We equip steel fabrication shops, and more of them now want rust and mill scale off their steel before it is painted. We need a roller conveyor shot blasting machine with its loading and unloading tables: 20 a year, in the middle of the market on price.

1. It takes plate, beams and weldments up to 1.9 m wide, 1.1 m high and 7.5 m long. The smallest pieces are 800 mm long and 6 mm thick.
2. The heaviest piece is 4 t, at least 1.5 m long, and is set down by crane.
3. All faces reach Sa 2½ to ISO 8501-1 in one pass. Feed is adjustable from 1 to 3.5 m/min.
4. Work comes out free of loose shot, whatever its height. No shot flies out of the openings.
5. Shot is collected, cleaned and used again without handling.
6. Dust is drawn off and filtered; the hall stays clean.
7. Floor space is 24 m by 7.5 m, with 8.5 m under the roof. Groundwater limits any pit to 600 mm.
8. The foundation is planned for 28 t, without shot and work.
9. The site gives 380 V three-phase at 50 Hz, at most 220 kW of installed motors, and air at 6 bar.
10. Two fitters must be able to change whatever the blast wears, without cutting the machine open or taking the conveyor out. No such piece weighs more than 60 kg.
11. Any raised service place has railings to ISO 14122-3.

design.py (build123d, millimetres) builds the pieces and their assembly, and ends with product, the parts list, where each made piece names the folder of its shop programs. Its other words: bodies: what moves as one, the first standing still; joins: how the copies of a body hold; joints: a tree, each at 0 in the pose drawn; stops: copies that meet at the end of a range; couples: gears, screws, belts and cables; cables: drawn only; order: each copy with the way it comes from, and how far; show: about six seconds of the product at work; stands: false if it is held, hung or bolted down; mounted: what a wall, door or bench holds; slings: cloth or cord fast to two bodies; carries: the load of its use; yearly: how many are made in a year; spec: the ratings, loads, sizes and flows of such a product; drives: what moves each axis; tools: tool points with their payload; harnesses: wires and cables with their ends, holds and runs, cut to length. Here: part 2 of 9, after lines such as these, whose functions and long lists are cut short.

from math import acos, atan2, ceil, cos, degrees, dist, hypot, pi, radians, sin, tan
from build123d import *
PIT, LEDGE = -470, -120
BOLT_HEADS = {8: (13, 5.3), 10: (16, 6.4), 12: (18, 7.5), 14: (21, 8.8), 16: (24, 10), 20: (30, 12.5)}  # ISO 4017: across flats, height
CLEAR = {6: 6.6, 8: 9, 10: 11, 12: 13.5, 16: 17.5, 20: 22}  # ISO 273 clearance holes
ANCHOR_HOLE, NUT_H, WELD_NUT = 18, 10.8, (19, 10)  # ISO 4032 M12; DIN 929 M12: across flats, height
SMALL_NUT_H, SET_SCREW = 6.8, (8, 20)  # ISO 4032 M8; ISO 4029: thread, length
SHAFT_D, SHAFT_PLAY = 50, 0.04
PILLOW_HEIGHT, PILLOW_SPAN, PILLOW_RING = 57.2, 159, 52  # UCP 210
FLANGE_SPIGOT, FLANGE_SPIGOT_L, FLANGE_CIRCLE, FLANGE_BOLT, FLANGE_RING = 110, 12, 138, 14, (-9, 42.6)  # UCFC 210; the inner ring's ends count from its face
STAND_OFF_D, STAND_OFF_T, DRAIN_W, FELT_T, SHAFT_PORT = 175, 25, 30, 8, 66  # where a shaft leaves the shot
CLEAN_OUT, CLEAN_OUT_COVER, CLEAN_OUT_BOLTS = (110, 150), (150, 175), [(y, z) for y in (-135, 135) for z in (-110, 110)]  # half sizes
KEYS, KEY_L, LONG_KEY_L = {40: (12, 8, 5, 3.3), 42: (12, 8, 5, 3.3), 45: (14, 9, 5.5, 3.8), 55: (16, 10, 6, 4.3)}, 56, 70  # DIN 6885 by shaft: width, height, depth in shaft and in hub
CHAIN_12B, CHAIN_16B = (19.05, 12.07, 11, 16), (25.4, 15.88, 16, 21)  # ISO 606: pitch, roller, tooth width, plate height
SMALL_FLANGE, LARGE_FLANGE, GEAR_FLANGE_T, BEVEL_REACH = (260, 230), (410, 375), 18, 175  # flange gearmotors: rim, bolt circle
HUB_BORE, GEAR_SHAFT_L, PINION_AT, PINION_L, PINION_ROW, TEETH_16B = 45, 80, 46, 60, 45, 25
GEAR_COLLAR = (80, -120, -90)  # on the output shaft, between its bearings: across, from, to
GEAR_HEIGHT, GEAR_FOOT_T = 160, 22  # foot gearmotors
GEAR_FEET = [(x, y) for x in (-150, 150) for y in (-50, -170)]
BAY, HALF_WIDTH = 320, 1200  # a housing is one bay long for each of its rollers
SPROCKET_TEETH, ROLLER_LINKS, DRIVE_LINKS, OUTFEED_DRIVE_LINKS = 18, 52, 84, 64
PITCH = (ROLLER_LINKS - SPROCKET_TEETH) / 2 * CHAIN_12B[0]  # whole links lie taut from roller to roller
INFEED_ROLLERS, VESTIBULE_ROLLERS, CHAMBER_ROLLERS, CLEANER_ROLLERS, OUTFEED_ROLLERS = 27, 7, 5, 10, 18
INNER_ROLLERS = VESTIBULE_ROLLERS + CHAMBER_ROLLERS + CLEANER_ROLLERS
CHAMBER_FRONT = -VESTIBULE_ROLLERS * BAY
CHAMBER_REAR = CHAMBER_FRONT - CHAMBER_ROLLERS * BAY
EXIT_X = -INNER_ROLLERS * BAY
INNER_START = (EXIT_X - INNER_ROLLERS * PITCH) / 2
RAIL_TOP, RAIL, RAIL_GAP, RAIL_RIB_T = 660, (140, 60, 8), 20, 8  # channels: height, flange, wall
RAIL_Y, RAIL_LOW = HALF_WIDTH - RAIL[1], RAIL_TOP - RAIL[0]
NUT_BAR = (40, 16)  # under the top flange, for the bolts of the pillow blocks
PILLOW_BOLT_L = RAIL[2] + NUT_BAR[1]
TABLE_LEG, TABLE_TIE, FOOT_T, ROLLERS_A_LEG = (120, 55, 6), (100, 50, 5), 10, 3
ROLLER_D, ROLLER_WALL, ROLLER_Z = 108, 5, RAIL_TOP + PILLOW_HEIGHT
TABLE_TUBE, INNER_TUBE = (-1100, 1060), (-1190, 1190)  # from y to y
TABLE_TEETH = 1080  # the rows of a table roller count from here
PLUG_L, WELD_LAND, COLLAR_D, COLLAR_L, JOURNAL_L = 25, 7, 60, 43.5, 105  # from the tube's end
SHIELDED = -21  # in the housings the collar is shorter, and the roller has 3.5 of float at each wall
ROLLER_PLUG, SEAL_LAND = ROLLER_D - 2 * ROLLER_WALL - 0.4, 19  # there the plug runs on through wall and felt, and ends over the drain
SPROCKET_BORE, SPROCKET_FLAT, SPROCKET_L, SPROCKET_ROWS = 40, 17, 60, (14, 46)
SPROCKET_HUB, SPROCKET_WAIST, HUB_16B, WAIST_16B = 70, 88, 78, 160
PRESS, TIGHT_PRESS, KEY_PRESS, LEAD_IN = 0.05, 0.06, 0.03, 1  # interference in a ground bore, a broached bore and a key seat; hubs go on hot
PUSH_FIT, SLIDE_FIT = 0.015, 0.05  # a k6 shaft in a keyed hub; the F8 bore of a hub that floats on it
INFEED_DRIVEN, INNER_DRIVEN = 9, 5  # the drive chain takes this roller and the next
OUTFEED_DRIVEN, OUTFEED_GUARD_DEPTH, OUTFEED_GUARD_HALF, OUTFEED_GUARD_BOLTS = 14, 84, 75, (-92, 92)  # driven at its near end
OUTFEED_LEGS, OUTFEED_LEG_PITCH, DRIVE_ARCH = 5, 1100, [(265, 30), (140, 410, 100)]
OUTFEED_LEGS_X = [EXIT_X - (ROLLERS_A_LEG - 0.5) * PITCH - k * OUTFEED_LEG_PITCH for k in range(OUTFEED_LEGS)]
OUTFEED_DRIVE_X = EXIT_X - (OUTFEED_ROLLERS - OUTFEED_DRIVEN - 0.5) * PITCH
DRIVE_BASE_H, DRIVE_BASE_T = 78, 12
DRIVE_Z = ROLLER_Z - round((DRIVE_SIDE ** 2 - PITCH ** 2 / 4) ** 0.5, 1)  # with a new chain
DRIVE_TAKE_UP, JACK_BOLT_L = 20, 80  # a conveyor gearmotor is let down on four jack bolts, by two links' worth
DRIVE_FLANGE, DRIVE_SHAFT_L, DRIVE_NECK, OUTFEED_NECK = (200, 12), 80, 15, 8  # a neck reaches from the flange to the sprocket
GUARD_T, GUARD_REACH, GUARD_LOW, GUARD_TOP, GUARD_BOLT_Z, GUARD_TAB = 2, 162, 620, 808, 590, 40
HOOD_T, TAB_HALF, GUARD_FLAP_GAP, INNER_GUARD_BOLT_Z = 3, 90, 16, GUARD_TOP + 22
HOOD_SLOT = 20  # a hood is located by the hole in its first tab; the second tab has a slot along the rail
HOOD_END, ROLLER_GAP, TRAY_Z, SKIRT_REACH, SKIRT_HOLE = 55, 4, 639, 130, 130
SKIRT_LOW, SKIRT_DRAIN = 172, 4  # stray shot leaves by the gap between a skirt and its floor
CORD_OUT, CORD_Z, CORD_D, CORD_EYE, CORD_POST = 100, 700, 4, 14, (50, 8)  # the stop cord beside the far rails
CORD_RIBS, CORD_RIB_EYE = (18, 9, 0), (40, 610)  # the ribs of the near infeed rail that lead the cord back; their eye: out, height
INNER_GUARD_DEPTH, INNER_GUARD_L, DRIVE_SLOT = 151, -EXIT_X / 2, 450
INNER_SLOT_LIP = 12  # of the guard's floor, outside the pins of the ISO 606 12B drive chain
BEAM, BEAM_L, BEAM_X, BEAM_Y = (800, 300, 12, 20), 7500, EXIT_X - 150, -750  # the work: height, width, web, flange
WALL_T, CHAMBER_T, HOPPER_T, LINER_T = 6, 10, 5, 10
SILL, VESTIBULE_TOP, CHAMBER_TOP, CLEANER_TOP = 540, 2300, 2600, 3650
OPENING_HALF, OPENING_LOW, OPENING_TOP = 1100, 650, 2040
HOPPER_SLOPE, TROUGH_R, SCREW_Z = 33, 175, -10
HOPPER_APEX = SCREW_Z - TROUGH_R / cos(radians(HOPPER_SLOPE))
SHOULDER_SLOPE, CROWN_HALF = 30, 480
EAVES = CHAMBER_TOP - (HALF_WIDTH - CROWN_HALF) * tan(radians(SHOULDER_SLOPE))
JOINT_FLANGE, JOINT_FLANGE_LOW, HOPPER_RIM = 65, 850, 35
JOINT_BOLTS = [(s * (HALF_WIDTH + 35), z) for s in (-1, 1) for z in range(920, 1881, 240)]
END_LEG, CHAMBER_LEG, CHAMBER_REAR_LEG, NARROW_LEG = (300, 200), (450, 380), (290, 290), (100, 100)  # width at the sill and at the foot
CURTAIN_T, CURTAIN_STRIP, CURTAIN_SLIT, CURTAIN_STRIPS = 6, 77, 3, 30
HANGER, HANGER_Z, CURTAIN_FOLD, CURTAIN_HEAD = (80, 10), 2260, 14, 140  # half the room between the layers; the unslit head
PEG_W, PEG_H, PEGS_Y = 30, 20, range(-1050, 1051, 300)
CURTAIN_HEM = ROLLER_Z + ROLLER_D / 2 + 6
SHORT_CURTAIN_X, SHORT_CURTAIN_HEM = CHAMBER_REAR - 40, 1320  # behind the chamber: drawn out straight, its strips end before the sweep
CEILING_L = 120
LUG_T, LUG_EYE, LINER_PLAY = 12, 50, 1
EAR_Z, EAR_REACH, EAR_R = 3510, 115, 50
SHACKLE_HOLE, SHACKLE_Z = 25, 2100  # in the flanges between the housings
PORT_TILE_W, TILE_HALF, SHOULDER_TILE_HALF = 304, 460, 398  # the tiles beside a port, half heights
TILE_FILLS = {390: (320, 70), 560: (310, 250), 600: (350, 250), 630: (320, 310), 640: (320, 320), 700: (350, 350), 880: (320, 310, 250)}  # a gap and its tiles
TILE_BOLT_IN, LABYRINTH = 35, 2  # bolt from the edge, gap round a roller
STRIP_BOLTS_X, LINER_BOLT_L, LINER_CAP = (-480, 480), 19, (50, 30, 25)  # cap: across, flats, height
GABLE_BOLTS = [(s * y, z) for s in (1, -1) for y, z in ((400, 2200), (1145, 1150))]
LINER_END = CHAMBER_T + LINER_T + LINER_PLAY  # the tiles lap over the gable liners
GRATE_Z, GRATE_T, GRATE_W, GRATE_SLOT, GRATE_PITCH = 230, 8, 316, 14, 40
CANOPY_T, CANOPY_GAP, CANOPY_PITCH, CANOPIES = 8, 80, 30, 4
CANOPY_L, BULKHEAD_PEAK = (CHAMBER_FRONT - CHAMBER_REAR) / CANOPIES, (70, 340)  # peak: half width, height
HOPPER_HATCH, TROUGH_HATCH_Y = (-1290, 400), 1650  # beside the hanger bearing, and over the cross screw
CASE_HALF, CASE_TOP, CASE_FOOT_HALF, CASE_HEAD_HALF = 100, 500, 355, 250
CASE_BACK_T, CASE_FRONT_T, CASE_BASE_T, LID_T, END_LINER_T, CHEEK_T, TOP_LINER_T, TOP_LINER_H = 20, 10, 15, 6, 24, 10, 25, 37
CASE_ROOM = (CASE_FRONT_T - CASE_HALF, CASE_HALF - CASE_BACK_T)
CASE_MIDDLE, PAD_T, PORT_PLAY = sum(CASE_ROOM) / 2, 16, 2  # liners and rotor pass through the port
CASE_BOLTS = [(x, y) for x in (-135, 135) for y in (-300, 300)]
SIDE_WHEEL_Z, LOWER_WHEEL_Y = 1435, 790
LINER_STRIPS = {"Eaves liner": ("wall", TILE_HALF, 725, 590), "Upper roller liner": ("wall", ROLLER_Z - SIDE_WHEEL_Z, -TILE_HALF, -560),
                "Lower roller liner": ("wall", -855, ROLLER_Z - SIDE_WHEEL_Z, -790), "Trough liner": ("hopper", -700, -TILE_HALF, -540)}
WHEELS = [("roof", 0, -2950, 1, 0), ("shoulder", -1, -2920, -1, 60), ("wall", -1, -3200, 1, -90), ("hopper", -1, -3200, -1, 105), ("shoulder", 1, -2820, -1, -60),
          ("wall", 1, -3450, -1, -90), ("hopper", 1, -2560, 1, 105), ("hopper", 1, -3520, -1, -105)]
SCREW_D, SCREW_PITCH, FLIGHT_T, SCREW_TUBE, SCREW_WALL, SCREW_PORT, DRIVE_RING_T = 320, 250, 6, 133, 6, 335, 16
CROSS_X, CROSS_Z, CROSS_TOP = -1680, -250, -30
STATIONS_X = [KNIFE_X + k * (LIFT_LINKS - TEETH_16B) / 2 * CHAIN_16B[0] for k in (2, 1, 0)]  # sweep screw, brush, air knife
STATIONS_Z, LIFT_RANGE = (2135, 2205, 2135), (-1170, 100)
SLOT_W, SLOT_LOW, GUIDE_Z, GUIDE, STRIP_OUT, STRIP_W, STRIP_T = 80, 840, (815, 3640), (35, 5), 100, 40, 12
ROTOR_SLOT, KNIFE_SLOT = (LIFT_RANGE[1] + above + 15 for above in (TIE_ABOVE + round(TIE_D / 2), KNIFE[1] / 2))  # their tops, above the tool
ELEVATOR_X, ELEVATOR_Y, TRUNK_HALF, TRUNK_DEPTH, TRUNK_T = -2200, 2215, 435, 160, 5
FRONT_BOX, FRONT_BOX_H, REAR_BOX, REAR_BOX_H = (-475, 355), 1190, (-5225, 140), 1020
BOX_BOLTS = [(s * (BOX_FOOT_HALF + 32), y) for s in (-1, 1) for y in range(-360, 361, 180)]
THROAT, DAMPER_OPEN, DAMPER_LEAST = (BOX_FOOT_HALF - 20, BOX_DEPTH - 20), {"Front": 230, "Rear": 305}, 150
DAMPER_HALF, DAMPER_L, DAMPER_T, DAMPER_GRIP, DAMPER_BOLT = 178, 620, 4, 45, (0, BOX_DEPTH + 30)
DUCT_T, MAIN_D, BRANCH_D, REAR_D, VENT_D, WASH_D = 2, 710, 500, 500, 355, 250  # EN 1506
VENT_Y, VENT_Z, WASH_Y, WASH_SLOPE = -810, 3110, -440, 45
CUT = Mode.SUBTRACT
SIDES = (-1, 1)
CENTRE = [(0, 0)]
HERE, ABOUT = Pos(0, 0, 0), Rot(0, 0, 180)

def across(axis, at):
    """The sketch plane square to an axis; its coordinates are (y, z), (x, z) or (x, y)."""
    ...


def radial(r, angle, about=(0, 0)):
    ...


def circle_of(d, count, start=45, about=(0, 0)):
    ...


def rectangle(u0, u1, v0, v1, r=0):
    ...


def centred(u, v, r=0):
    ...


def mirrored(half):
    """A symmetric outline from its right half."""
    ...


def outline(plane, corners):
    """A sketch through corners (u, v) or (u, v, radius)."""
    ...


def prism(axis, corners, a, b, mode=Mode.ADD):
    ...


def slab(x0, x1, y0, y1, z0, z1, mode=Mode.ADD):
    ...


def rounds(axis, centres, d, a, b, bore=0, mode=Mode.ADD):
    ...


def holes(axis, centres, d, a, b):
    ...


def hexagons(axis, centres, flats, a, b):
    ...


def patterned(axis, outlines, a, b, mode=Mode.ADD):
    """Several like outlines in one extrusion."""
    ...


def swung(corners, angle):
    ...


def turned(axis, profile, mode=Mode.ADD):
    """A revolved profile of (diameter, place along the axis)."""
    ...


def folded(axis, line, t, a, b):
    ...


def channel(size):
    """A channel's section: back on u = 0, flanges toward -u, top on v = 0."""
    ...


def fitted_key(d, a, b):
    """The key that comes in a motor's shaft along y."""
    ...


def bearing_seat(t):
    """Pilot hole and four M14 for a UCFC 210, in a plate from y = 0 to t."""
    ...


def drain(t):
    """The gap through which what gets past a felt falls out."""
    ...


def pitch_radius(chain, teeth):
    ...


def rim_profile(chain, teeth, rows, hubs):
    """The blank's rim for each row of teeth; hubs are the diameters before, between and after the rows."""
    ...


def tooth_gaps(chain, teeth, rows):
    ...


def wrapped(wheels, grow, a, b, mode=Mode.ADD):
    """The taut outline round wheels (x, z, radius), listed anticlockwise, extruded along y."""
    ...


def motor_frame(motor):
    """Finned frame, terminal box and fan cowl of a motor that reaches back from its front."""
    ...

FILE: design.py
def make_pillow_block():
    """UCP 210 about y, drawn in one with its insert, nipple and two M16 bolts"""
    sole, bolts = -PILLOW_HEIGHT, [(s * PILLOW_SPAN / 2, 0) for s in SIDES]
    with BuildPart() as part:
        prism("Z", rectangle(-103, 103, -30, 30, 12), sole, sole + 21)
        prism("Y", mirrored([(64, sole + 21), (52, 0)]), -15, 15)
        rounds("Y", CENTRE, 110, -19, 19)
        rounds("Y", CENTRE, 63, -PILLOW_RING / 2, PILLOW_RING / 2)
        hexagons("Z", CENTRE, 8, 50, 63)
        holes("Y", CENTRE, SHAFT_D, -30, 30)
        hexagons("Z", bolts, BOLT_HEADS[16][0], sole + 21, sole + 21 + BOLT_HEADS[16][1])
        rounds("Z", bolts, 16, sole - PILLOW_BOLT_L, sole)
    return part.part


def make_flange_bearing():
    """UCFC 210 on the face y = 0, drawn in one with its insert, nipple and four M14 bolts"""
    bolts, (inner, outer), (flats, head) = circle_of(FLANGE_CIRCLE, 4), FLANGE_RING, BOLT_HEADS[FLANGE_BOLT]
    with BuildPart() as part:
        turned("Y", [(SHAFT_D, inner), (90, inner), (90, -FLANGE_SPIGOT_L), (FLANGE_SPIGOT, -FLANGE_SPIGOT_L), (FLANGE_SPIGOT, 0), (165, 0), (165, 16), (108, 16),
                     (108, 28), (63, 28), (63, outer), (SHAFT_D, outer)])
        hexagons("Z", [(0, 22)], 8, 48, 66)
        hexagons("Y", bolts, flats, 16, 16 + head)
        rounds("Y", bolts, FLANGE_BOLT, -FLANGE_BOLT, 0)
    return part.part


def make_stand_off():
    """It holds a felt on the wall and the bearing clear of it"""
    with BuildPart() as part:
        rounds("Y", CENTRE, STAND_OFF_D, 0, STAND_OFF_T)
        bearing_seat(STAND_OFF_T)
        drain(STAND_OFF_T)
    return part.part


def make_clean_out_cover():
    with BuildPart() as part:
        prism("X", centred(*CLEAN_OUT_COVER, 15), -TRUNK_T, 0)
        holes("X", CLEAN_OUT_BOLTS, CLEAR[8], -TRUNK_T, 0)
    return part.part


def make_chain(chain, wheels):
    """A closed roller chain, drawn as a band with a groove for the teeth"""
    pitch, _, width, height = chain
    with BuildPart() as part:
        wrapped(wheels, height / 2, -0.9 * width, 0.9 * width)
        wrapped(wheels, -height / 2, -width, width, CUT)
        wrapped(wheels, 0.27 * pitch + 0.12, -0.53 * width, 0.53 * width, CUT)
    return part.part


def make_foot_gearmotor(motor):
    """Cycloidal gearmotor on feet; its shaft leaves toward +y at y = 0."""
    with BuildPart() as part:
        turned("Y", [(0, 0), (110, 0), (170, -150), (240, -165), (240, -255), (190, -265), (190, -290), (0, -290)])
        prism("Z", rectangle(-175, 175, -200, -20, 10), -GEAR_HEIGHT, GEAR_FOOT_T - GEAR_HEIGHT)
        prism("Y", mirrored([(110, GEAR_FOOT_T - GEAR_HEIGHT), (50, 0)]), -180, -40)
        motor_frame(motor)
        holes("Z", GEAR_FEET, CLEAR[12], -GEAR_HEIGHT, GEAR_FOOT_T - GEAR_HEIGHT)
        gear_shaft_seat()
    return part.part


def make_brush_gear_motor():
    """Cycloidal gearmotor whose flange lies on y = 0; its shaft leaves toward +y."""
    rim, circle = SMALL_FLANGE
    with BuildPart() as part:
        turned("Y", [(0, 0), (rim, 0), (rim, -GEAR_FLANGE_T), (150, -GEAR_FLANGE_T), (150, -100), (230, -110), (230, -180), (170, -190), (170, -205), (0, -205)])
        motor_frame("Brush gear motor")
        holes("Y", circle_of(circle, 4), CLEAR[12], -GEAR_FLANGE_T, 0)
        gear_shaft_seat()
    return part.part


def make_screw_gear_motor():
    """Bevel gearmotor about the point where its axes cross: flange and shaft toward +y, motor toward -x"""
    rim, circle = LARGE_FLANGE
    with BuildPart() as part:
        turned("Y", [(0, BEVEL_REACH), (rim, BEVEL_REACH), (rim, BEVEL_REACH - GEAR_FLANGE_T), (200, BEVEL_REACH - GEAR_FLANGE_T), (200, -115), (0, -115)])
        prism("Y", rectangle(-200, 135, -120, 120, 60), -100, 100)
        motor_frame("Screw gear motor")
        holes("Y", circle_of(circle, 4), CLEAR[12], BEVEL_REACH - GEAR_FLANGE_T, BEVEL_REACH)
        gear_shaft_seat(BEVEL_REACH)
    return part.part


def gear_shaft_seat(face=0):
    """The room for the output shaft in a gearbox whose nose lies on y = face."""
    d, low, high = GEAR_COLLAR
    holes("Y", CENTRE, 60, face + low, face)
    holes("Y", CENTRE, d, face + low, face + high)


def make_gear_shaft(shoulder, end, over=PRESS, key_l=KEY_L, d=HUB_BORE):
    """A gearmotor's output shaft with its key; for a 16B sprocket it is ordered to s6."""
    with BuildPart() as part:
        rounds("Y", CENTRE, GEAR_COLLAR[0] - 0.1, GEAR_COLLAR[1] + 0.1, GEAR_COLLAR[2] - 0.1)
        rounds("Y", CENTRE, 59.9, GEAR_COLLAR[1] + 0.1, shoulder)
        rounds("Y", CENTRE, d + over, shoulder, end)
        fitted_key(d, end - 2 - key_l, end - 2)
    return part.part


# ======== Roller conveyor; the chains lie on the far side
def stations(count):
    return [PITCH * (k + 0.5) for k in range(count)]


def inner_stations(rear, front):
    return [INNER_START + x for x in stations(INNER_ROLLERS) if rear < INNER_START + x < front]


def leg_stations(count):
    return stations(count)[ROLLERS_A_LEG - 1::ROLLERS_A_LEG]


def guard_bolts(length):
    return [(x, INNER_GUARD_BOLT_Z) for x in (1.5 * BAY, length - 1.5 * BAY)]


def pillow_bolts(places):
    return [(x + s * PILLOW_SPAN / 2, -RAIL[1] / 2) for x in places for s in SIDES]  # UCP 210 frame


def hood_tabs(count):
    """A table has two chain guards; these are the tabs of one."""
    length = count * PITCH / 2
    return [length / 9, length - length / 9]


def hood_bolts(count):
    return [(start + x, GUARD_TAB / 2 - RAIL[1]) for start in (0, count * PITCH / 2) for x in hood_tabs(count)]


OUTFEED_WEB_BOLTS = [(stations(OUTFEED_ROLLERS)[OUTFEED_DRIVEN] + x, GUARD_BOLT_Z - RAIL_TOP) for x in OUTFEED_GUARD_BOLTS]


def make_table_rail(count, web_bolts=()):
    """Both rails of a table are alike, open outward: the second is turned end for end."""
    with BuildPart() as part:
        prism("X", channel(RAIL), RAIL_GAP, count * PITCH - RAIL_GAP)
        holes("Z", pillow_bolts(stations(count)), CLEAR[16], -RAIL[2], 0)
        holes("Z", hood_bolts(count), 8, -RAIL[0], RAIL[2] - RAIL[0])
        if web_bolts:
            holes("Y", web_bolts, 8, -RAIL[2], 0)
    return part.part


def make_infeed_rail():
    return make_table_rail(INFEED_ROLLERS)


def make_outfeed_rail():
    return make_table_rail(OUTFEED_ROLLERS, OUTFEED_WEB_BOLTS)


def make_nut_bar(taps):
    """A flat bar under a channel's top flange, tapped for the pillow blocks"""
    (width, _), (first, y), (last, _) = NUT_BAR, min(taps), max(taps)
    with BuildPart() as part:
        slab(first - width, last + width, y - width / 2, y + width / 2, -PILLOW_BOLT_L, -RAIL[2])
        holes("Z", taps, 16, -PILLOW_BOLT_L, -RAIL[2])
    return part.part


def make_rail_rib():
    """Under each bearing of the near infeed rail, where the work is set down; the other rails' ribs are left out"""
    height, flange, t = RAIL
    with BuildPart() as part:
        prism("X", rectangle(-flange, -t, t - height + 0.3, -PILLOW_BOLT_L - 0.3, 4), -RAIL_RIB_T / 2, RAIL_RIB_T / 2)
    return part.part


def make_cord_rib():
    """A rib with an eye for the stop cord, below the rollers and out of the work's way"""
    flange, y, z = RAIL[1], -RAIL[1] - CORD_RIB_EYE[0], CORD_RIB_EYE[1] - RAIL_TOP
    ear = [(-flange, z - CORD_EYE), (-flange, z + CORD_EYE), *((y - CORD_EYE, z - s * CORD_EYE, CORD_EYE) for s in SIDES)]
    with BuildPart() as part:
        add(make_rail_rib())
        prism("X", ear, -RAIL_RIB_T / 2, RAIL_RIB_T / 2)
        holes("X", [(y, z)], CORD_EYE, -RAIL_RIB_T, RAIL_RIB_T)
    return part.part


def make_table_leg():
    with BuildPart() as part:
        prism("Y", channel(TABLE_LEG), FOOT_T, RAIL_LOW)
    return part.part


def make_table_foot():
    """The leg's web stands on y = 0, and the anchor between its flanges."""
    half, flange, t = TABLE_LEG[0] / 2, *TABLE_LEG[1:]
    with BuildPart() as part:
        prism("Z", rectangle(-half - t, half + t, -flange - 15, t, 5), 0, FOOT_T)
        holes("Z", [(0, -44)], ANCHOR_HOLE, 0, FOOT_T)
    return part.part


def make_outfeed_drive_plate():
    """It braces the two legs beside the drive, and arches over the gearmotor."""
    lap, low = TABLE_LEG[0] / 3, DRIVE_ARCH[0][1]
    front, rear = OUTFEED_LEGS_X[0] + lap - OUTFEED_DRIVE_X, OUTFEED_LEGS_X[1] - lap - OUTFEED_DRIVE_X
    with BuildPart() as part:
        prism("Y", [(rear, low), (rear, RAIL_LOW), (front, RAIL_LOW), (front, low), *mirrored(DRIVE_ARCH)], 0, WALL_T)
    return part.part


def make_table_tie():
    with BuildPart() as part:
        prism("Y", channel(TABLE_TIE), -RAIL_Y, RAIL_Y)
    return part.part


def make_roller_tube(ends=TABLE_TUBE):
    with BuildPart() as part:
        rounds("Y", CENTRE, ROLLER_D, *ends, bore=ROLLER_D - 2 * ROLLER_WALL)
    return part.part


def make_inner_roller_tube():
    return make_roller_tube(INNER_TUBE)


def make_wear_roller_tube():
    return make_roller_tube(INNER_TUBE)


def journal_profile(bore=ROLLER_D - 2 * ROLLER_WALL, longer=0, rims=(), land=WELD_LAND, plug_l=PLUG_L, play=0.4):
    """Plug with a land for the fillet weld, collar and bearing seat, from the tube's end at y = 0."""
    plug, seat, collar, end = bore - play, SHAFT_D - SHAFT_PLAY, COLLAR_L + longer, JOURNAL_L + longer
    return [(0, -plug_l), (plug - 4, -plug_l), (plug, 2 - plug_l), (plug, land), *(rims or [(COLLAR_D, land)]),
            (COLLAR_D, collar), (seat, collar), (seat, end - 1.5), (seat - 3, end), (0, end)]


def sealed_journal_profile():
    return journal_profile(longer=SHIELDED, land=SEAL_LAND)


def make_idle_journal(profile=journal_profile()):
    with BuildPart() as part:
        turned("Y", profile)
    return part.part


def make_inner_idle_journal():
    return make_idle_journal(sealed_journal_profile())


JOURNAL_ROWS = [TABLE_TEETH - TABLE_TUBE[1] + y for y in SPROCKET_ROWS]


def sprocket_journal_profile():
    rims = rim_profile(CHAIN_12B, SPROCKET_TEETH, JOURNAL_ROWS, (SPROCKET_WAIST, SPROCKET_WAIST, COLLAR_D))
    return journal_profile(longer=-sum(TABLE_TUBE), rims=[(SPROCKET_WAIST, WELD_LAND), *rims])


def make_sprocket_journal():
    """The far end of a table roller: both sprockets lie between tube and bearing"""
    with BuildPart() as part:
        turned("Y", sprocket_journal_profile())
        tooth_gaps(CHAIN_12B, SPROCKET_TEETH, JOURNAL_ROWS)
    return part.part


def stub_profile(start):
    """The end that a roller sprocket is pressed onto."""
    d, end = SPROCKET_BORE + TIGHT_PRESS, start + SPROCKET_L
    return [(d, start), (d, end - 2), (d - 2, end), (0, end)]


def driving_flat(start):
    slab(-SPROCKET_BORE, SPROCKET_BORE, start, start + SPROCKET_L, SPROCKET_FLAT, SPROCKET_BORE, CUT)


def drive_journal_profile(longer=0):
    return (sealed_journal_profile() if longer else journal_profile())[:-1] + stub_profile(JOURNAL_L + longer)


def make_drive_journal(longer=0):
    with BuildPart() as part:
        turned("Y", drive_journal_profile(longer))
        driving_flat(JOURNAL_L + longer)
    return part.part


def make_inner_drive_journal():
    return make_drive_journal(SHIELDED)


def sprocket_profile(chain, teeth, rows, length, hub, waist):
    rims = rim_profile(chain, teeth, rows, [hub, *[waist] * (len(rows) - 1), hub])
    return [(0, 0), (hub - 2, 0), (hub, 1), *rims, (hub, length - 1), (hub - 2, length), (0, length)]


def roller_sprocket_profile():
    return sprocket_profile(CHAIN_12B, SPROCKET_TEETH, SPROCKET_ROWS, SPROCKET_L, SPROCKET_HUB, SPROCKET_WAIST)


def make_roller_sprocket():
    with BuildPart() as part:
        turned("Y", roller_sprocket_profile())
        tooth_gaps(CHAIN_12B, SPROCKET_TEETH, SPROCKET_ROWS)
        with BuildSketch(across("Y", 0)):
            Circle(SPROCKET_BORE / 2)
            with Locations((0, SPROCKET_FLAT)):
                Rectangle(SPROCKET_BORE, SPROCKET_BORE, align=(Align.CENTER, Align.MIN), mode=CUT)
        extrude(amount=-SPROCKET_L, mode=CUT)
    return part.part


def make_drive_sprocket():
    """It is keyed on a conveyor gearmotor's shaft, and held in line by a set screw on the key"""
    with BuildPart() as part:
        turned("Y", roller_sprocket_profile())
        tooth_gaps(CHAIN_12B, SPROCKET_TEETH, SPROCKET_ROWS)
        hub_bore(0, SPROCKET_L, SPROCKET_BORE)
        holes("Z", [(0, SPROCKET_L / 2)], SET_SCREW[0], 0, SPROCKET_WAIST)
    return part.part


def make_roller_chain():
    r = pitch_radius(CHAIN_12B, SPROCKET_TEETH)
    return make_chain(CHAIN_12B, [(0, 0, r), (PITCH, 0, r)])


def make_drive_chain():
    r = pitch_radius(CHAIN_12B, SPROCKET_TEETH)
    return make_chain(CHAIN_12B, [(0, 0, r), (PITCH / 2, DRIVE_Z - ROLLER_Z, r), (PITCH, 0, r)])


def make_outfeed_drive_chain():
    r = pitch_radius(CHAIN_12B, SPROCKET_TEETH)
    return make_chain(CHAIN_12B, [(0, 0, r), (0, DRIVE_Z - ROLLER_Z, r)])


def make_conveyor_gear_motor():
    """The foot-and-flange type: its flange covers the slot in the chain's guard."""
    d, t = DRIVE_FLANGE
    with BuildPart() as part:
        add(make_foot_gearmotor("Conveyor gear motor"))
        rounds("Y", CENTRE, d, -t, 0, bore=60)
    return part.part


def make_conveyor_gear_shaft():
    return make_gear_shaft(0, DRIVE_SHAFT_L, PUSH_FIT, LONG_KEY_L, SPROCKET_BORE)  # 40 k6 x 80, key DIN 6885 12 x 8


def make_drive_base():
    """A top hat under a foot gearmotor."""
    with BuildPart() as part:
        folded("Y", mirrored([(-251, 0), (-185, 0), (-185, DRIVE_BASE_H - DRIVE_BASE_T)]), DRIVE_BASE_T, -560, -10)
        holes("Z", GEAR_FEET, 12, 0, DRIVE_BASE_H)
        holes("Z", [(s * 230, y) for s in SIDES for y in (-510, -60)], ANCHOR_HOLE, 0, DRIVE_BASE_T)
    return part.part


def guard_span(count, half):
    """The ends of the first or the second guard of a table."""
    middle = count * PITCH / 2
    return (middle + 1, 2 * middle - HOOD_END - 1) if half else (HOOD_END + 1, middle - 1)


def roller_notches(count):
    holes("Y", [(x, ROLLER_Z) for x in stations(count)], ROLLER_D + 2 * ROLLER_GAP, -GUARD_REACH - HOOD_T, -GUARD_REACH)


def make_chain_guard(count, half):
    """A hood over a table's chains and far bearings, notched over the rollers; its tabs are screwed under the rail, whose edge is y = 0."""
    top, play, r, tabs = GUARD_TOP - HOOD_T, 10, 2 * HOOD_T, [half * count * PITCH / 2 + x for x in hood_tabs(count)]
    with BuildPart() as part:
        folded("X", [(-GUARD_REACH, ROLLER_Z + 1), (-GUARD_REACH, top, r), (play, top, r), (play, RAIL_LOW + r + HOOD_T)], HOOD_T, *guard_span(count, half))
        for x in tabs:
            folded("X", [(play, RAIL_LOW + 2 * r), (play, RAIL_LOW, r), (-GUARD_TAB, RAIL_LOW)], HOOD_T, x - TAB_HALF, x + TAB_HALF)
        holes("Z", [(tabs[0], -GUARD_TAB / 2)], CLEAR[8], RAIL_LOW - HOOD_T, RAIL_LOW)
        with BuildSketch(across("Z", RAIL_LOW)):
            with Locations((tabs[1], -GUARD_TAB / 2)):
                SlotOverall(HOOD_SLOT, CLEAR[8])
        extrude(amount=-HOOD_T, mode=CUT)
        roller_notches(count)
    return part.part


def make_chain_tray(count, half, driven=None):
    """It shuts the hood from below and between the rollers"""
    with BuildPart() as part:
        folded("X", [(-RAIL[1], TRAY_Z), (-GUARD_REACH, TRAY_Z), (-GUARD_REACH, ROLLER_Z - 1)], HOOD_T, *guard_span(count, half))
        roller_notches(count)
        if driven:
            x = (driven + 1) * PITCH
            slab(x - DRIVE_SLOT / 2, x + DRIVE_SLOT / 2, 10 - SKIRT_REACH, 0, TRAY_Z - HOOD_T, TRAY_Z, CUT)
    return part.part


def make_guard_end():
    inner, low = -GUARD_REACH - HOOD_T, TRAY_Z - HOOD_T
    with BuildPart() as part:
        prism("X", [(inner, low, 3), (-RAIL[1], low), (-RAIL[1], RAIL_TOP), (10, RAIL_TOP), (10, GUARD_TOP, 8), (inner, GUARD_TOP, 8)], -HOOD_T / 2, HOOD_T / 2)
    return part.part


def make_cord_post():
    """Welded under a rail, whose edge is y = 0, it leads the stop cord through its eye"""
    half, t = CORD_POST[0] / 2, CORD_POST[1]
    with BuildPart() as part:
        prism("X", [(10 - RAIL[1], RAIL_LOW), (10 - RAIL[1], RAIL_LOW - 40, 5), (CORD_OUT + half, RAIL_LOW - 40, 30), (CORD_OUT + half, CORD_Z + half, 10),
                    (CORD_OUT - half, CORD_Z + half, 10), (CORD_OUT - half, RAIL_LOW, 10)], -t / 2, t / 2)
        holes("X", [(CORD_OUT, CORD_Z)], CORD_EYE, -t, t)
    return part.part


def make_inner_chain_guard(drive_x=None):
    """A cover over the chains outside the far wall. It hangs by two tabs on that face, y = 0, and its lower edge bears against it."""
    with BuildPart() as part:
        top, r = GUARD_TOP - GUARD_T, 3 * GUARD_T
        ends = (2 * r, INNER_GUARD_L - 2) if drive_x else (2, INNER_GUARD_L - 2 * r)
        folded("X", [(r + 2 * GUARD_T, top), (INNER_GUARD_DEPTH, top, r), (INNER_GUARD_DEPTH, GUARD_LOW, r), (0, GUARD_LOW)], GUARD_T, *ends)
        for x, _ in guard_bolts(INNER_GUARD_L):
            folded("X", [(0, GUARD_TOP + GUARD_TAB), (0, top, r), (3 * r, top)], GUARD_T, x - TAB_HALF, x + TAB_HALF)
        end, way = (ends[0], -1) if drive_x else (ends[1], 1)  # the outer end is folded shut
        flap = [(end - way * r, INNER_GUARD_DEPTH), (end + way * r, INNER_GUARD_DEPTH), (end + way * r, GUARD_FLAP_GAP)]
        folded("Z", flap[::way], GUARD_T, GUARD_LOW + r, top - r)
        holes("Y", guard_bolts(INNER_GUARD_L), CLEAR[8], 0, GUARD_T)
        if drive_x:
            slab(drive_x - DRIVE_SLOT / 2, drive_x + DRIVE_SLOT / 2, 0, INNER_GUARD_DEPTH - INNER_SLOT_LIP, 0, GUARD_LOW, CUT)
    return part.part


def make_inner_drive_guard():
    return make_inner_chain_guard(INNER_START - EXIT_X + (INNER_DRIVEN + 1) * PITCH)


def drive_skirt(edge, back, top, flanged=False):
    half = DRIVE_SLOT / 2 + 5
    flange = [(-half - GUARD_TAB, edge)] if flanged else []
    folded("Z", mirrored([*flange, (-half, edge), (-half, back)]), GUARD_T, SKIRT_LOW, top)


def drive_slot(a, b):
    """It passes the gearmotor's sprocket and leaves room for the take-up."""
    r = SKIRT_HOLE / 2
    prism("Y", rectangle(-r, r, DRIVE_Z - DRIVE_TAKE_UP - r, DRIVE_Z + r, r), a, b, CUT)


def drive_shield(back, reach, top, half):
    """The back of a skirt, and its floor."""
    floor = SKIRT_LOW - SKIRT_DRAIN
    folded("X", [(reach, floor), (back, floor), (back, top)], GUARD_T, -half, half)


def make_infeed_drive_skirt():
    """Its sides go on up beside the rail to the chain tray"""
    half = DRIVE_SLOT / 2 + 5
    with BuildPart() as part:
        drive_skirt(-SKIRT_REACH, 15 - RAIL[1], RAIL_LOW)
        patterned("Z", [rectangle(s * half, s * (half + GUARD_T), -SKIRT_REACH, -RAIL[1] - 1) for s in SIDES], RAIL_LOW, TRAY_Z - HOOD_T)
    return part.part


def make_infeed_drive_shield():
    """It shuts the skirt toward the gearmotor and from below"""
    with BuildPart() as part:
        drive_shield(-SKIRT_REACH, 20 - RAIL[1], TRAY_Z - HOOD_T, DRIVE_SLOT / 2 + 12)
        drive_slot(-SKIRT_REACH - GUARD_T, -SKIRT_REACH)
    return part.part


def make_inner_drive_shield():
    """It shuts the skirt under the wall and from below"""
    with BuildPart() as part:
        drive_shield(0, INNER_GUARD_DEPTH - 8 + GUARD_T, SILL, DRIVE_SLOT / 2 + GUARD_TAB)
    return part.part


def make_outfeed_drive_shield():
    """Welded across the near rail's edges, it shuts the guard from behind and below"""
    with BuildPart() as part:
        drive_shield(GUARD_T, OUTFEED_GUARD_DEPTH + GUARD_T, GUARD_TOP - 16, OUTFEED_GUARD_HALF - 1)
        drive_slot(0, GUARD_T)
        holes("Y", [(0, ROLLER_Z)], SHAFT_D + 2 * ROLLER_GAP, 0, GUARD_T)
    return part.part


def make_inner_drive_skirt():
    with BuildPart() as part:
        drive_skirt(0, INNER_GUARD_DEPTH - 8, GUARD_LOW - 2 * GUARD_T, flanged=True)
        drive_slot(100, INNER_GUARD_DEPTH)
    return part.part


def make_outfeed_drive_guard():
    """A top hat over the upright chain, screwed to the near rail's web."""
    web, half = RAIL[2] - RAIL[1], OUTFEED_GUARD_HALF
    with BuildPart() as part:
        folded("Z", mirrored([(-half, 2), (-half, OUTFEED_GUARD_DEPTH)]), GUARD_T, SKIRT_LOW, GUARD_TOP - 20)
        folded("Z", mirrored([(-half - 30, web), (-half, web), (-half, OUTFEED_GUARD_DEPTH)]), GUARD_T, GUARD_BOLT_Z - 45, GUARD_BOLT_Z + 45)
        folded("X", [(2, GUARD_TOP - 15), (OUTFEED_GUARD_DEPTH, GUARD_TOP - 15), (OUTFEED_GUARD_DEPTH, GUARD_TOP - 25)], GUARD_T, 2 * GUARD_T - half, half - 2 * GUARD_T)
        holes("Y", [(x, GUARD_BOLT_Z) for x in OUTFEED_GUARD_BOLTS], CLEAR[8], web, web + GUARD_T)
    return part.part


def make_work_beam():
    height, width, web, flange = BEAM
    with BuildPart() as part:
        half = [(width / 2, 0), (width / 2, flange), (web / 2, flange), (web / 2, height - flange), (width / 2, height - flange), (width / 2, height)]
        prism("X", mirrored(half), -BEAM_L, 0)
    return part.part


# ======== Vestibule, blast chamber and cleaning housing, about the middle of the entrance at floor level
def hopper_z(y, out=0):
    """Height of the hopper's inner face at y, or of a face that lies out from it."""
    return HOPPER_APEX + abs(y) * tan(radians(HOPPER_SLOPE)) - out / cos(radians(HOPPER_SLOPE))


def hopper_line(half, out=0):
    """The hopper's V from +half to -half."""
    return [(half, hopper_z(half, out)), (0, hopper_z(0, out), TROUGH_R + out), (-half, hopper_z(half, out))]


def wheel_seat(wall, side, x, motor, _):
    y, z, tilt = {"roof": (0, CHAMBER_TOP, 0), "shoulder": ((HALF_WIDTH + CROWN_HALF) / 2, (CHAMBER_TOP + EAVES) / 2, SHOULDER_SLOPE),
                  "wall": (HALF_WIDTH, SIDE_WHEEL_Z, 90), "hopper": (LOWER_WHEEL_Y, hopper_z(LOWER_WHEEL_Y, CHAMBER_T), 180 - HOPPER_SLOPE)}[wall]
    return Pos(x, side * y, z) * Rot(-side * tilt, 0, 0) * (HERE if motor > 0 else ABOUT)


def wheel_mount(wheel):
    """The face of its pad."""
    return wheel_seat(*wheel) * Pos(0, 0, PAD_T)


def lined_face(wall, side):
    """The outer face of a wall of the chamber, at x = 0 and level with its wheels."""
    return wheel_seat(wall, side, 0, 1, 0)


def port_middles(wall, side):
    return sorted(x + motor * CASE_MIDDLE for on, at, x, motor, _ in WHEELS if (on, at) == (wall, side))


def port_outline(x, y=0):
    half = CASE_ROOM[1] - CASE_MIDDLE + PORT_PLAY
    return rectangle(x - half, x + half, y - CASE_FOOT_HALF, y + CASE_FOOT_HALF, 8)


def tile_row(wall, side):
    """Two like tiles meet at each port, and plain ones fill the rest. Gives the middle of each, its width, and the side on which its port lies."""
    ports = port_middles(wall, side)
    row = [(x - s * PORT_TILE_W / 2, PORT_TILE_W, s) for x in ports for s in SIDES]
    seams = [CHAMBER_REAR + LINER_END, *(x + s * PORT_TILE_W for x in ports for s in SIDES), CHAMBER_FRONT - LINER_END]
    for start, end in zip(seams[::2], seams[1::2]):
        widths = TILE_FILLS.get(end - start, [end - start])
        row += [(start + sum(widths[:k]) + width / 2, width, 0) for k, width in enumerate(widths) if width]
    return row


def tile_half(wall):
    return SHOULDER_TILE_HALF if wall == "shoulder" else TILE_HALF


def tile_name(wall, width, port):
    return ("shoulder " * (wall == "shoulder") + ("port tile" if port else f"tile {width:g}")).capitalize()


def tile_bolts(half, x=0):
    return [(x, s * (half - TILE_BOLT_IN)) for s in SIDES]


CHAMBER_MIDDLE, LINED_WALLS = (CHAMBER_REAR + CHAMBER_FRONT) / 2, list(dict.fromkeys(wheel[:2] for wheel in WHEELS))

TILES = {tile_name(wall, width, port): (width, tile_half(wall), bool(port)) for wall, side in LINED_WALLS for _, width, port in tile_row(wall, side)}


def liner_threads(wall, side):
    """Where the bolts of its tiles and strips go into a wall."""
    strips = [(CHAMBER_MIDDLE + x, -side * y) for on, _, _, y in LINER_STRIPS.values() if on == wall for x in STRIP_BOLTS_X]
    return [p for x, *_ in tile_row(wall, side) for p in tile_bolts(tile_half(wall), x)] + strips


def wheel_ports(*walls):
    """A slot for each wheel on these walls, and the threads for their liners."""
    for wall, side in LINED_WALLS:
        if wall in walls:
            plane = Plane(lined_face(wall, side))
            for x in port_middles(wall, side):
                extrude(outline(plane, port_outline(x)), amount=CHAMBER_T + 1, both=True, mode=CUT)
            with BuildSketch(plane) as taps:
                with Locations(*liner_threads(wall, side)):
                    Circle(12 / 2)
            extrude(taps.sketch, amount=CHAMBER_T + 1, both=True, mode=CUT)


def side_wall(rear, front, t, top, rear_leg=None, front_leg=None):
    """A wall from y = 0 to t with its legs, the rollers' holes and the tapped holes of the chain guard."""
    prism("Y", rectangle(rear, front, SILL, top), 0, t)
    for x, way, leg in ((rear, 1, rear_leg), (front, -1, front_leg)):
        if leg:
            prism("Y", [(x, SILL), (x, LEDGE + FOOT_T), (x + way * leg[1], LEDGE + FOOT_T), (x + way * leg[0], SILL)], 0, t)
    holes("Y", [(x, ROLLER_Z) for x in inner_stations(rear, front)], FLANGE_SPIGOT + 0.5, 0, t)
    taps = [(start + x, z) for start in (EXIT_X, -INNER_GUARD_L) for x, z in guard_bolts(INNER_GUARD_L)]
    holes("Y", [(x, z) for x, z in taps if rear < x < front], 8, 0, t)


def end_wall(t, roof, near_leg=None, bolt=None, far_leg=None):
    """An end plate from x = 0 to t. With bolt holes it is a flange between two housings, and the hopper runs through it."""
    prism("X", [*hopper_line(HALF_WIDTH, HOPPER_RIM), *mirrored(roof)[::-1]], 0, t)
    for s, leg in zip(SIDES, (near_leg, far_leg or near_leg)):
        if leg:
            prism("X", [(s * (HALF_WIDTH - w), z) for w, z in ((0, SILL), (0, LEDGE + FOOT_T), (leg[1], LEDGE + FOOT_T), (leg[0], SILL))], 0, t)
        if bolt:
            prism("X", rectangle(s * HALF_WIDTH, s * (HALF_WIDTH + JOINT_FLANGE), JOINT_FLANGE_LOW, roof[0][1]), 0, t)
    low = hopper_line(OPENING_HALF) if bolt else mirrored([(OPENING_HALF, OPENING_LOW, 10)])
    prism("X", [*low, *mirrored([(-OPENING_HALF, OPENING_TOP, 10)])], 0, t, CUT)
    if bolt:
        holes("X", JOINT_BOLTS, bolt, 0, t)
        holes("X", [(s * (HALF_WIDTH + JOINT_FLANGE / 2), SHACKLE_Z) for s in SIDES], SHACKLE_HOLE, 0, t)


def bulkhead():
    """It shuts the hopper under the grates and the canopy's end, and leaves only the screw's way open"""
    top, (half, peak) = GRATE_Z + GRATE_T, BULKHEAD_PEAK
    edge = hopper_y(top)
    prism("X", [*hopper_line(edge, HOPPER_T), *mirrored([(-edge, top), (-half, top), (0, peak, 30)])], 0, WALL_T)
    holes("X", [(0, SCREW_Z)], 2 * (TROUGH_R - 1), 0, WALL_T)


def hopper_hatch():
    """The outer face of the far slope beside the hanger bearing, with x inward."""
    x, y = HOPPER_HATCH
    return Pos(x, y, hopper_z(y, HOPPER_T)) * Rot(HOPPER_SLOPE, 0, 0) * Rot(0, -90, 0)


def trough_hatch():
    return Pos(0, TROUGH_HATCH_Y, HOPPER_T) * Rot(0, 90, 0) * Rot(90, 0, 0)


def hatch(at):
    """A hand hole in a wall whose outer face is x = 0 of a place, with the threads for its cover."""
    with BuildSketch(Plane(at * Plane.YZ.location)) as sketch:
        RectangleRounded(*(2 * half for half in CLEAN_OUT), 20)
        with Locations(*CLEAN_OUT_BOLTS):
            Circle(8 / 2)
    extrude(sketch.sketch, amount=HOPPER_T + 1, both=True, mode=CUT)


def hopper(rear, front, t, wall):
    folded("X", hopper_line(HALF_WIDTH - wall - t * sin(radians(HOPPER_SLOPE))), t, rear + wall, front - wall)


def flat_roof(rear, front, top):
    slab(rear + WALL_T, front - WALL_T, WALL_T - HALF_WIDTH, HALF_WIDTH - WALL_T, top - WALL_T, top)


def box_throat(box, top):
    (x, y), (u, v) = box, THROAT
    prism("Z", rectangle(x - u, x + u, y - v, y + v, 10), top - WALL_T, top, CUT)
    holes("Z", [(x, y + DAMPER_BOLT[1])], 8, top - WALL_T, top)


def cross_mouth():
    """Where the hopper's outer face meets the top of the cross trough."""
    return (CROSS_TOP - hopper_z(0, HOPPER_T)) / tan(radians(HOPPER_SLOPE))


def make_vestibule_wall():
    with BuildPart() as part:
        side_wall(CHAMBER_FRONT + WALL_T, -WALL_T, WALL_T, VESTIBULE_TOP, front_leg=END_LEG)
    return part.part


def make_entrance_plate():
    with BuildPart() as part:
        end_wall(WALL_T, [(HALF_WIDTH, VESTIBULE_TOP)], END_LEG)
        holes("X", [(0, SCREW_Z)], SCREW_PORT, 0, WALL_T)
    return part.part


def make_vestibule_flange():
    with BuildPart() as part:
        end_wall(WALL_T, [(HALF_WIDTH, VESTIBULE_TOP)], bolt=CLEAR[16])
        bulkhead()
    return part.part


def make_vestibule_roof():
    with BuildPart() as part:
        flat_roof(CHAMBER_FRONT, 0, VESTIBULE_TOP)
        box_throat(FRONT_BOX, VESTIBULE_TOP)
        holes("Z", [(FRONT_BOX[0], VENT_Y)], VENT_D - 20, VESTIBULE_TOP - WALL_T, VESTIBULE_TOP)
        holes("Z", [(FRONT_BOX[0] + x, FRONT_BOX[1] + y) for x, y in BOX_BOLTS], 8, VESTIBULE_TOP - WALL_T, VESTIBULE_TOP)
    return part.part


def make_vestibule_hopper():
    mouth = (cross_mouth(), CROSS_TOP)
    with BuildPart() as part:
        hopper(CHAMBER_FRONT, 0, HOPPER_T, WALL_T)
        drop = [radial(r, 90 + HOPPER_SLOPE, mouth) for r in (20, -300)]
        prism("X", mirrored(drop), CROSS_X - TROUGH_R, CROSS_X + TROUGH_R, CUT)
        hatch(hopper_hatch())
    return part.part


def make_roof_beam():
    with BuildPart() as part:
        prism("Y", channel(RAIL), WALL_T - HALF_WIDTH, HALF_WIDTH - WALL_T)  # under the platform's posts and the lift drive
    return part.part


def make_housing_foot():
    with BuildPart() as part:
        prism("Z", rectangle(-120, 120, -80, 70, 5), 0, FOOT_T)
        holes("Z", [(s * 70, 40) for s in SIDES], ANCHOR_HOLE, 0, FOOT_T)
    return part.part


def make_lifting_lug():
    with BuildPart() as part:
        prism("Y", mirrored([(90, 0), (52, 100)]), 0, LUG_T)
        rounds("Y", [(0, 85)], 110, 0, LUG_T)
        holes("Y", [(0, 85)], LUG_EYE, 0, LUG_T)
    return part.part


def make_curtain(hem=CURTAIN_HEM):
    """A slit rubber sheet that hangs in two layers over its hanger, hooked on the pegs. The strips of each layer cover the other's slits."""
    gap, low, half = CURTAIN_FOLD, hem - HANGER_Z, CURTAIN_STRIP * CURTAIN_STRIPS / 2
    with BuildPart() as part:
        folded("Y", mirrored([(-gap, low), (-gap, 0, CURTAIN_T)]), CURTAIN_T, -half, half)
        for layer, first in zip(SIDES, (0.5, 1)):
            slits = [(first + k) * CURTAIN_STRIP - half for k in range(ceil(CURTAIN_STRIPS - first))]
            patterned("X", [rectangle(y - CURTAIN_SLIT / 2, y + CURTAIN_SLIT / 2, low, -CURTAIN_HEAD) for y in slits], 0, 2 * layer * gap, CUT)
        patterned("Z", [rectangle(-HANGER[1] / 2 - 1, HANGER[1] / 2 + 1, y - PEG_W / 2 - 3, y + PEG_W / 2 + 3) for y in PEGS_Y], 0, CURTAIN_T, CUT)
    return part.part


def make_short_curtain():
    return make_curtain(SHORT_CURTAIN_HEM)


def make_curtain_hanger():
    """A flat bar on edge, welded between the walls."""
    (height, t), wall = HANGER, HALF_WIDTH - WALL_T
    with BuildPart() as part:
        slab(-t / 2, t / 2, -wall, wall, -height, 0)
        patterned("X", [rectangle(y - PEG_W / 2, y + PEG_W / 2, 0, PEG_H) for y in PEGS_Y], -t / 2, t / 2)
    return part.part


def chamber_roof_line():
    return mirrored([(HALF_WIDTH, EAVES), (CROWN_HALF, CHAMBER_TOP)])


def make_chamber_wall(side, rear_leg, front_leg):
    with BuildPart() as part:
        top = EAVES - CHAMBER_T * cos(radians(SHOULDER_SLOPE))
        side_wall(CHAMBER_REAR + CHAMBER_T, CHAMBER_FRONT - CHAMBER_T, CHAMBER_T, top, rear_leg, front_leg)
        prism("Y", port_outline(*port_middles("wall", side), SIDE_WHEEL_Z), 0, CHAMBER_T, CUT)
        holes("Y", [(x, SIDE_WHEEL_Z - side * y) for x, y in liner_threads("wall", side)], 12, 0, CHAMBER_T)
    return part.part


def make_near_chamber_wall():
    return make_chamber_wall(-1, CHAMBER_REAR_LEG, CHAMBER_LEG)


def make_far_chamber_wall():
    return make_chamber_wall(1, NARROW_LEG, NARROW_LEG)


def make_chamber_front():
    with BuildPart() as part:
        end_wall(CHAMBER_T, chamber_roof_line()[:2], CHAMBER_LEG, 16, NARROW_LEG)
        holes("X", GABLE_BOLTS, 12, 0, CHAMBER_T)
    return part.part


def make_chamber_back():
    with BuildPart() as part:
        end_wall(CHAMBER_T, chamber_roof_line()[:2], NARROW_LEG, 16)
        holes("X", GABLE_BOLTS, 12, 0, CHAMBER_T)
    return part.part


def make_chamber_roof():
    with BuildPart() as part:
        folded("X", chamber_roof_line(), CHAMBER_T, CHAMBER_REAR + CHAMBER_T, CHAMBER_FRONT - CHAMBER_T)
        wheel_ports("roof", "shoulder")
    return part.part


def make_chamber_hopper():
    with BuildPart() as part:
        hopper(CHAMBER_REAR, CHAMBER_FRONT, CHAMBER_T, CHAMBER_T)
        wheel_ports("hopper")
    return part.part


def make_tile(piece):
    """A wear plate that is changed from inside by its own two bolts"""
    width, half, port = TILES[piece]
    with BuildPart() as part:
        prism("Z", centred((width - LINER_PLAY) / 2, half - LINER_PLAY / 2, 2), -LINER_T, 0)
        holes("Z", tile_bolts(half), CLEAR[16], -LINER_T, 0)
        if port:
            prism("Z", port_outline(width / 2), -LINER_T, 0, CUT)
    return part.part


def make_liner_strip(piece):
    """The rollers' ends run in its notches as in a labyrinth; it comes out with the rollers in place"""
    wall, low, high, y = LINER_STRIPS[piece]
    half, joint = CHAMBER_FRONT - CHAMBER_MIDDLE - LINER_END, LINER_PLAY / 2
    with BuildPart() as part:
        prism("Z", rectangle(-half, half, low + joint, high - joint, 2), -LINER_T, 0)
        holes("Z", [(x, y) for x in STRIP_BOLTS_X], CLEAR[16], -LINER_T, 0)
        if wall == "wall":
            holes("Z", [(x - CHAMBER_MIDDLE, ROLLER_Z - SIDE_WHEEL_Z) for x in inner_stations(CHAMBER_REAR, CHAMBER_FRONT)], ROLLER_D + 2 * LABYRINTH, -LINER_T, 0)
    return part.part


def make_gable_liner():
    """Half of the wear plate round the opening of an end plate. It stands on the hopper, behind the edges of the tiles"""
    gap = CHAMBER_T + LINER_PLAY
    side, crown = HALF_WIDTH - gap, CROWN_HALF - gap * tan(radians(SHOULDER_SLOPE / 2))
    eaves = CHAMBER_TOP - gap - (side - crown) * tan(radians(SHOULDER_SLOPE))
    half = [(OPENING_HALF, OPENING_TOP, 10), (OPENING_HALF, hopper_z(OPENING_HALF)), (side, hopper_z(side)), (side, eaves), (crown, CHAMBER_TOP - gap, 20)]
    with BuildPart() as part:
        prism("X", [*half, (LINER_PLAY / 2, CHAMBER_TOP - gap), (LINER_PLAY / 2, OPENING_TOP)], -LINER_T / 2, LINER_T / 2)
        holes("X", GABLE_BOLTS, CLEAR[16], -LINER_T, LINER_T)
    return part.part


def make_screw_canopy():
    """A length of the ridge that keeps the blast and the weight of the shot off the screw.

    It stands loose on the hopper's liners, on two combs that pass the shot and hold scrap back"""
    half, foot = CANOPY_L / 2 - LINER_PLAY, TROUGH_R - LINER_T
    edge = swung([(TROUGH_R, -foot)], HOPPER_SLOPE)[0]
    with BuildPart() as part:
        folded("X", [(-edge[0], edge[1]), (0, TROUGH_R / sin(radians(HOPPER_SLOPE)), 4 * CANOPY_T), edge], CANOPY_T, -half, half)
        for s in SIDES:
            with BuildSketch(Plane(Rot(s * HOPPER_SLOPE, 0, 0) * across("Y", s * TROUGH_R).location * Pos(0, -foot, 0))):
                with GridLocations(CANOPY_PITCH, 0, int(CANOPY_L / CANOPY_PITCH), 1):
                    RectangleRounded(GRATE_SLOT, 2 * CANOPY_GAP, CANOPY_T / 2)
            extrude(amount=CANOPY_T + 1, both=True, mode=CUT)
    return part.part


def hopper_y(z):
    return (z - HOPPER_APEX) / tan(radians(HOPPER_SLOPE))


def make_grate():
    """A panel of the slotted floor that lies in the hopper and keeps scrap out of the screw. Stood on edge, it comes up between two rollers"""
    width = hopper_y(GRATE_Z)
    with BuildPart() as part:
        with BuildSketch():
            Rectangle(GRATE_W, 2 * width)
            with GridLocations(GRATE_PITCH, width - 20, int(GRATE_W / GRATE_PITCH), 2):
                Rectangle(GRATE_SLOT, width - 60, mode=CUT)
        extrude(amount=GRATE_T)
    return part.part


def make_cleaner_wall():
    with BuildPart() as part:
        side_wall(EXIT_X + WALL_T, CHAMBER_REAR - WALL_T, WALL_T, CLEANER_TOP, rear_leg=END_LEG)
        tops = [z + above for z, above in zip(STATIONS_Z, (ROTOR_SLOT, ROTOR_SLOT, KNIFE_SLOT))]
        patterned("Y", [rectangle(x - SLOT_W / 2, x + SLOT_W / 2, SLOT_LOW, top, 5) for x, top in zip(STATIONS_X, tops)], 0, WALL_T, CUT)
    return part.part


def make_cleaner_front():
    with BuildPart() as part:
        end_wall(WALL_T, [(HALF_WIDTH, CLEANER_TOP)], bolt=CLEAR[16])
        bulkhead()
    return part.part


def make_exit_plate():
    """Its two ears take the slings."""
    eyes = [(s * (HALF_WIDTH + EAR_REACH), EAR_Z) for s in SIDES]
    ear = [(HALF_WIDTH + out, EAR_Z + z, *r) for z, out, *r in mirrored([(2 * EAR_R, 0), (0.8 * EAR_R, EAR_REACH + EAR_R, EAR_R)])]
    with BuildPart() as part:
        end_wall(WALL_T, [*ear[::-1], (HALF_WIDTH, CLEANER_TOP)], END_LEG)
        holes("X", eyes, LUG_EYE, 0, WALL_T)
        holes("X", [(0, SCREW_Z)], SHAFT_PORT, 0, WALL_T)
    return part.part


def make_cleaner_roof():
    with BuildPart() as part:
        flat_roof(EXIT_X, CHAMBER_REAR, CLEANER_TOP)
        box_throat(REAR_BOX, CLEANER_TOP)
    return part.part


def make_curtain_ceiling():
    with BuildPart() as part:
        flat_roof(CHAMBER_REAR - CEILING_L, CHAMBER_REAR, VESTIBULE_TOP)
    return part.part


def make_cleaner_hopper():
    with BuildPart() as part:
        hopper(EXIT_X, CHAMBER_REAR, HOPPER_T, WALL_T)
    return part.part


def make_wall_rib():
    with BuildPart() as part:
        prism("Z", [(v + TABLE_TIE[0] / 2, u + TABLE_TIE[1]) for u, v in channel(TABLE_TIE)], *GUIDE_Z)
    return part.part


# ======== Blast wheel; what is round lies about its own x axis
def make_wheel_pad():
    """Welded round a port, it carries the wheel on threads that the shot doesn't reach."""
    with BuildPart() as part:
        prism("Z", centred(CASE_HALF + 65, CASE_FOOT_HALF + 40, 10), 0, PAD_T)
        prism("Z", port_outline(CASE_MIDDLE), 0, PAD_T, CUT)
        holes("Z", CASE_BOLTS, 16, 0, PAD_T)
    return part.part


def make_wheel_base():
    with BuildPart() as part:
        prism("Z", centred(CASE_HALF + 60, CASE_FOOT_HALF + 35, 10), 0, CASE_BASE_T)
        prism("Z", rectangle(CASE_ROOM[0] - PORT_PLAY, CASE_ROOM[1] + PORT_PLAY, -CASE_FOOT_HALF + 5, CASE_FOOT_HALF - 5, 8), 0, CASE_BASE_T, CUT)
        holes("Z", CASE_BOLTS, CLEAR[16], 0, CASE_BASE_T)
    return part.part
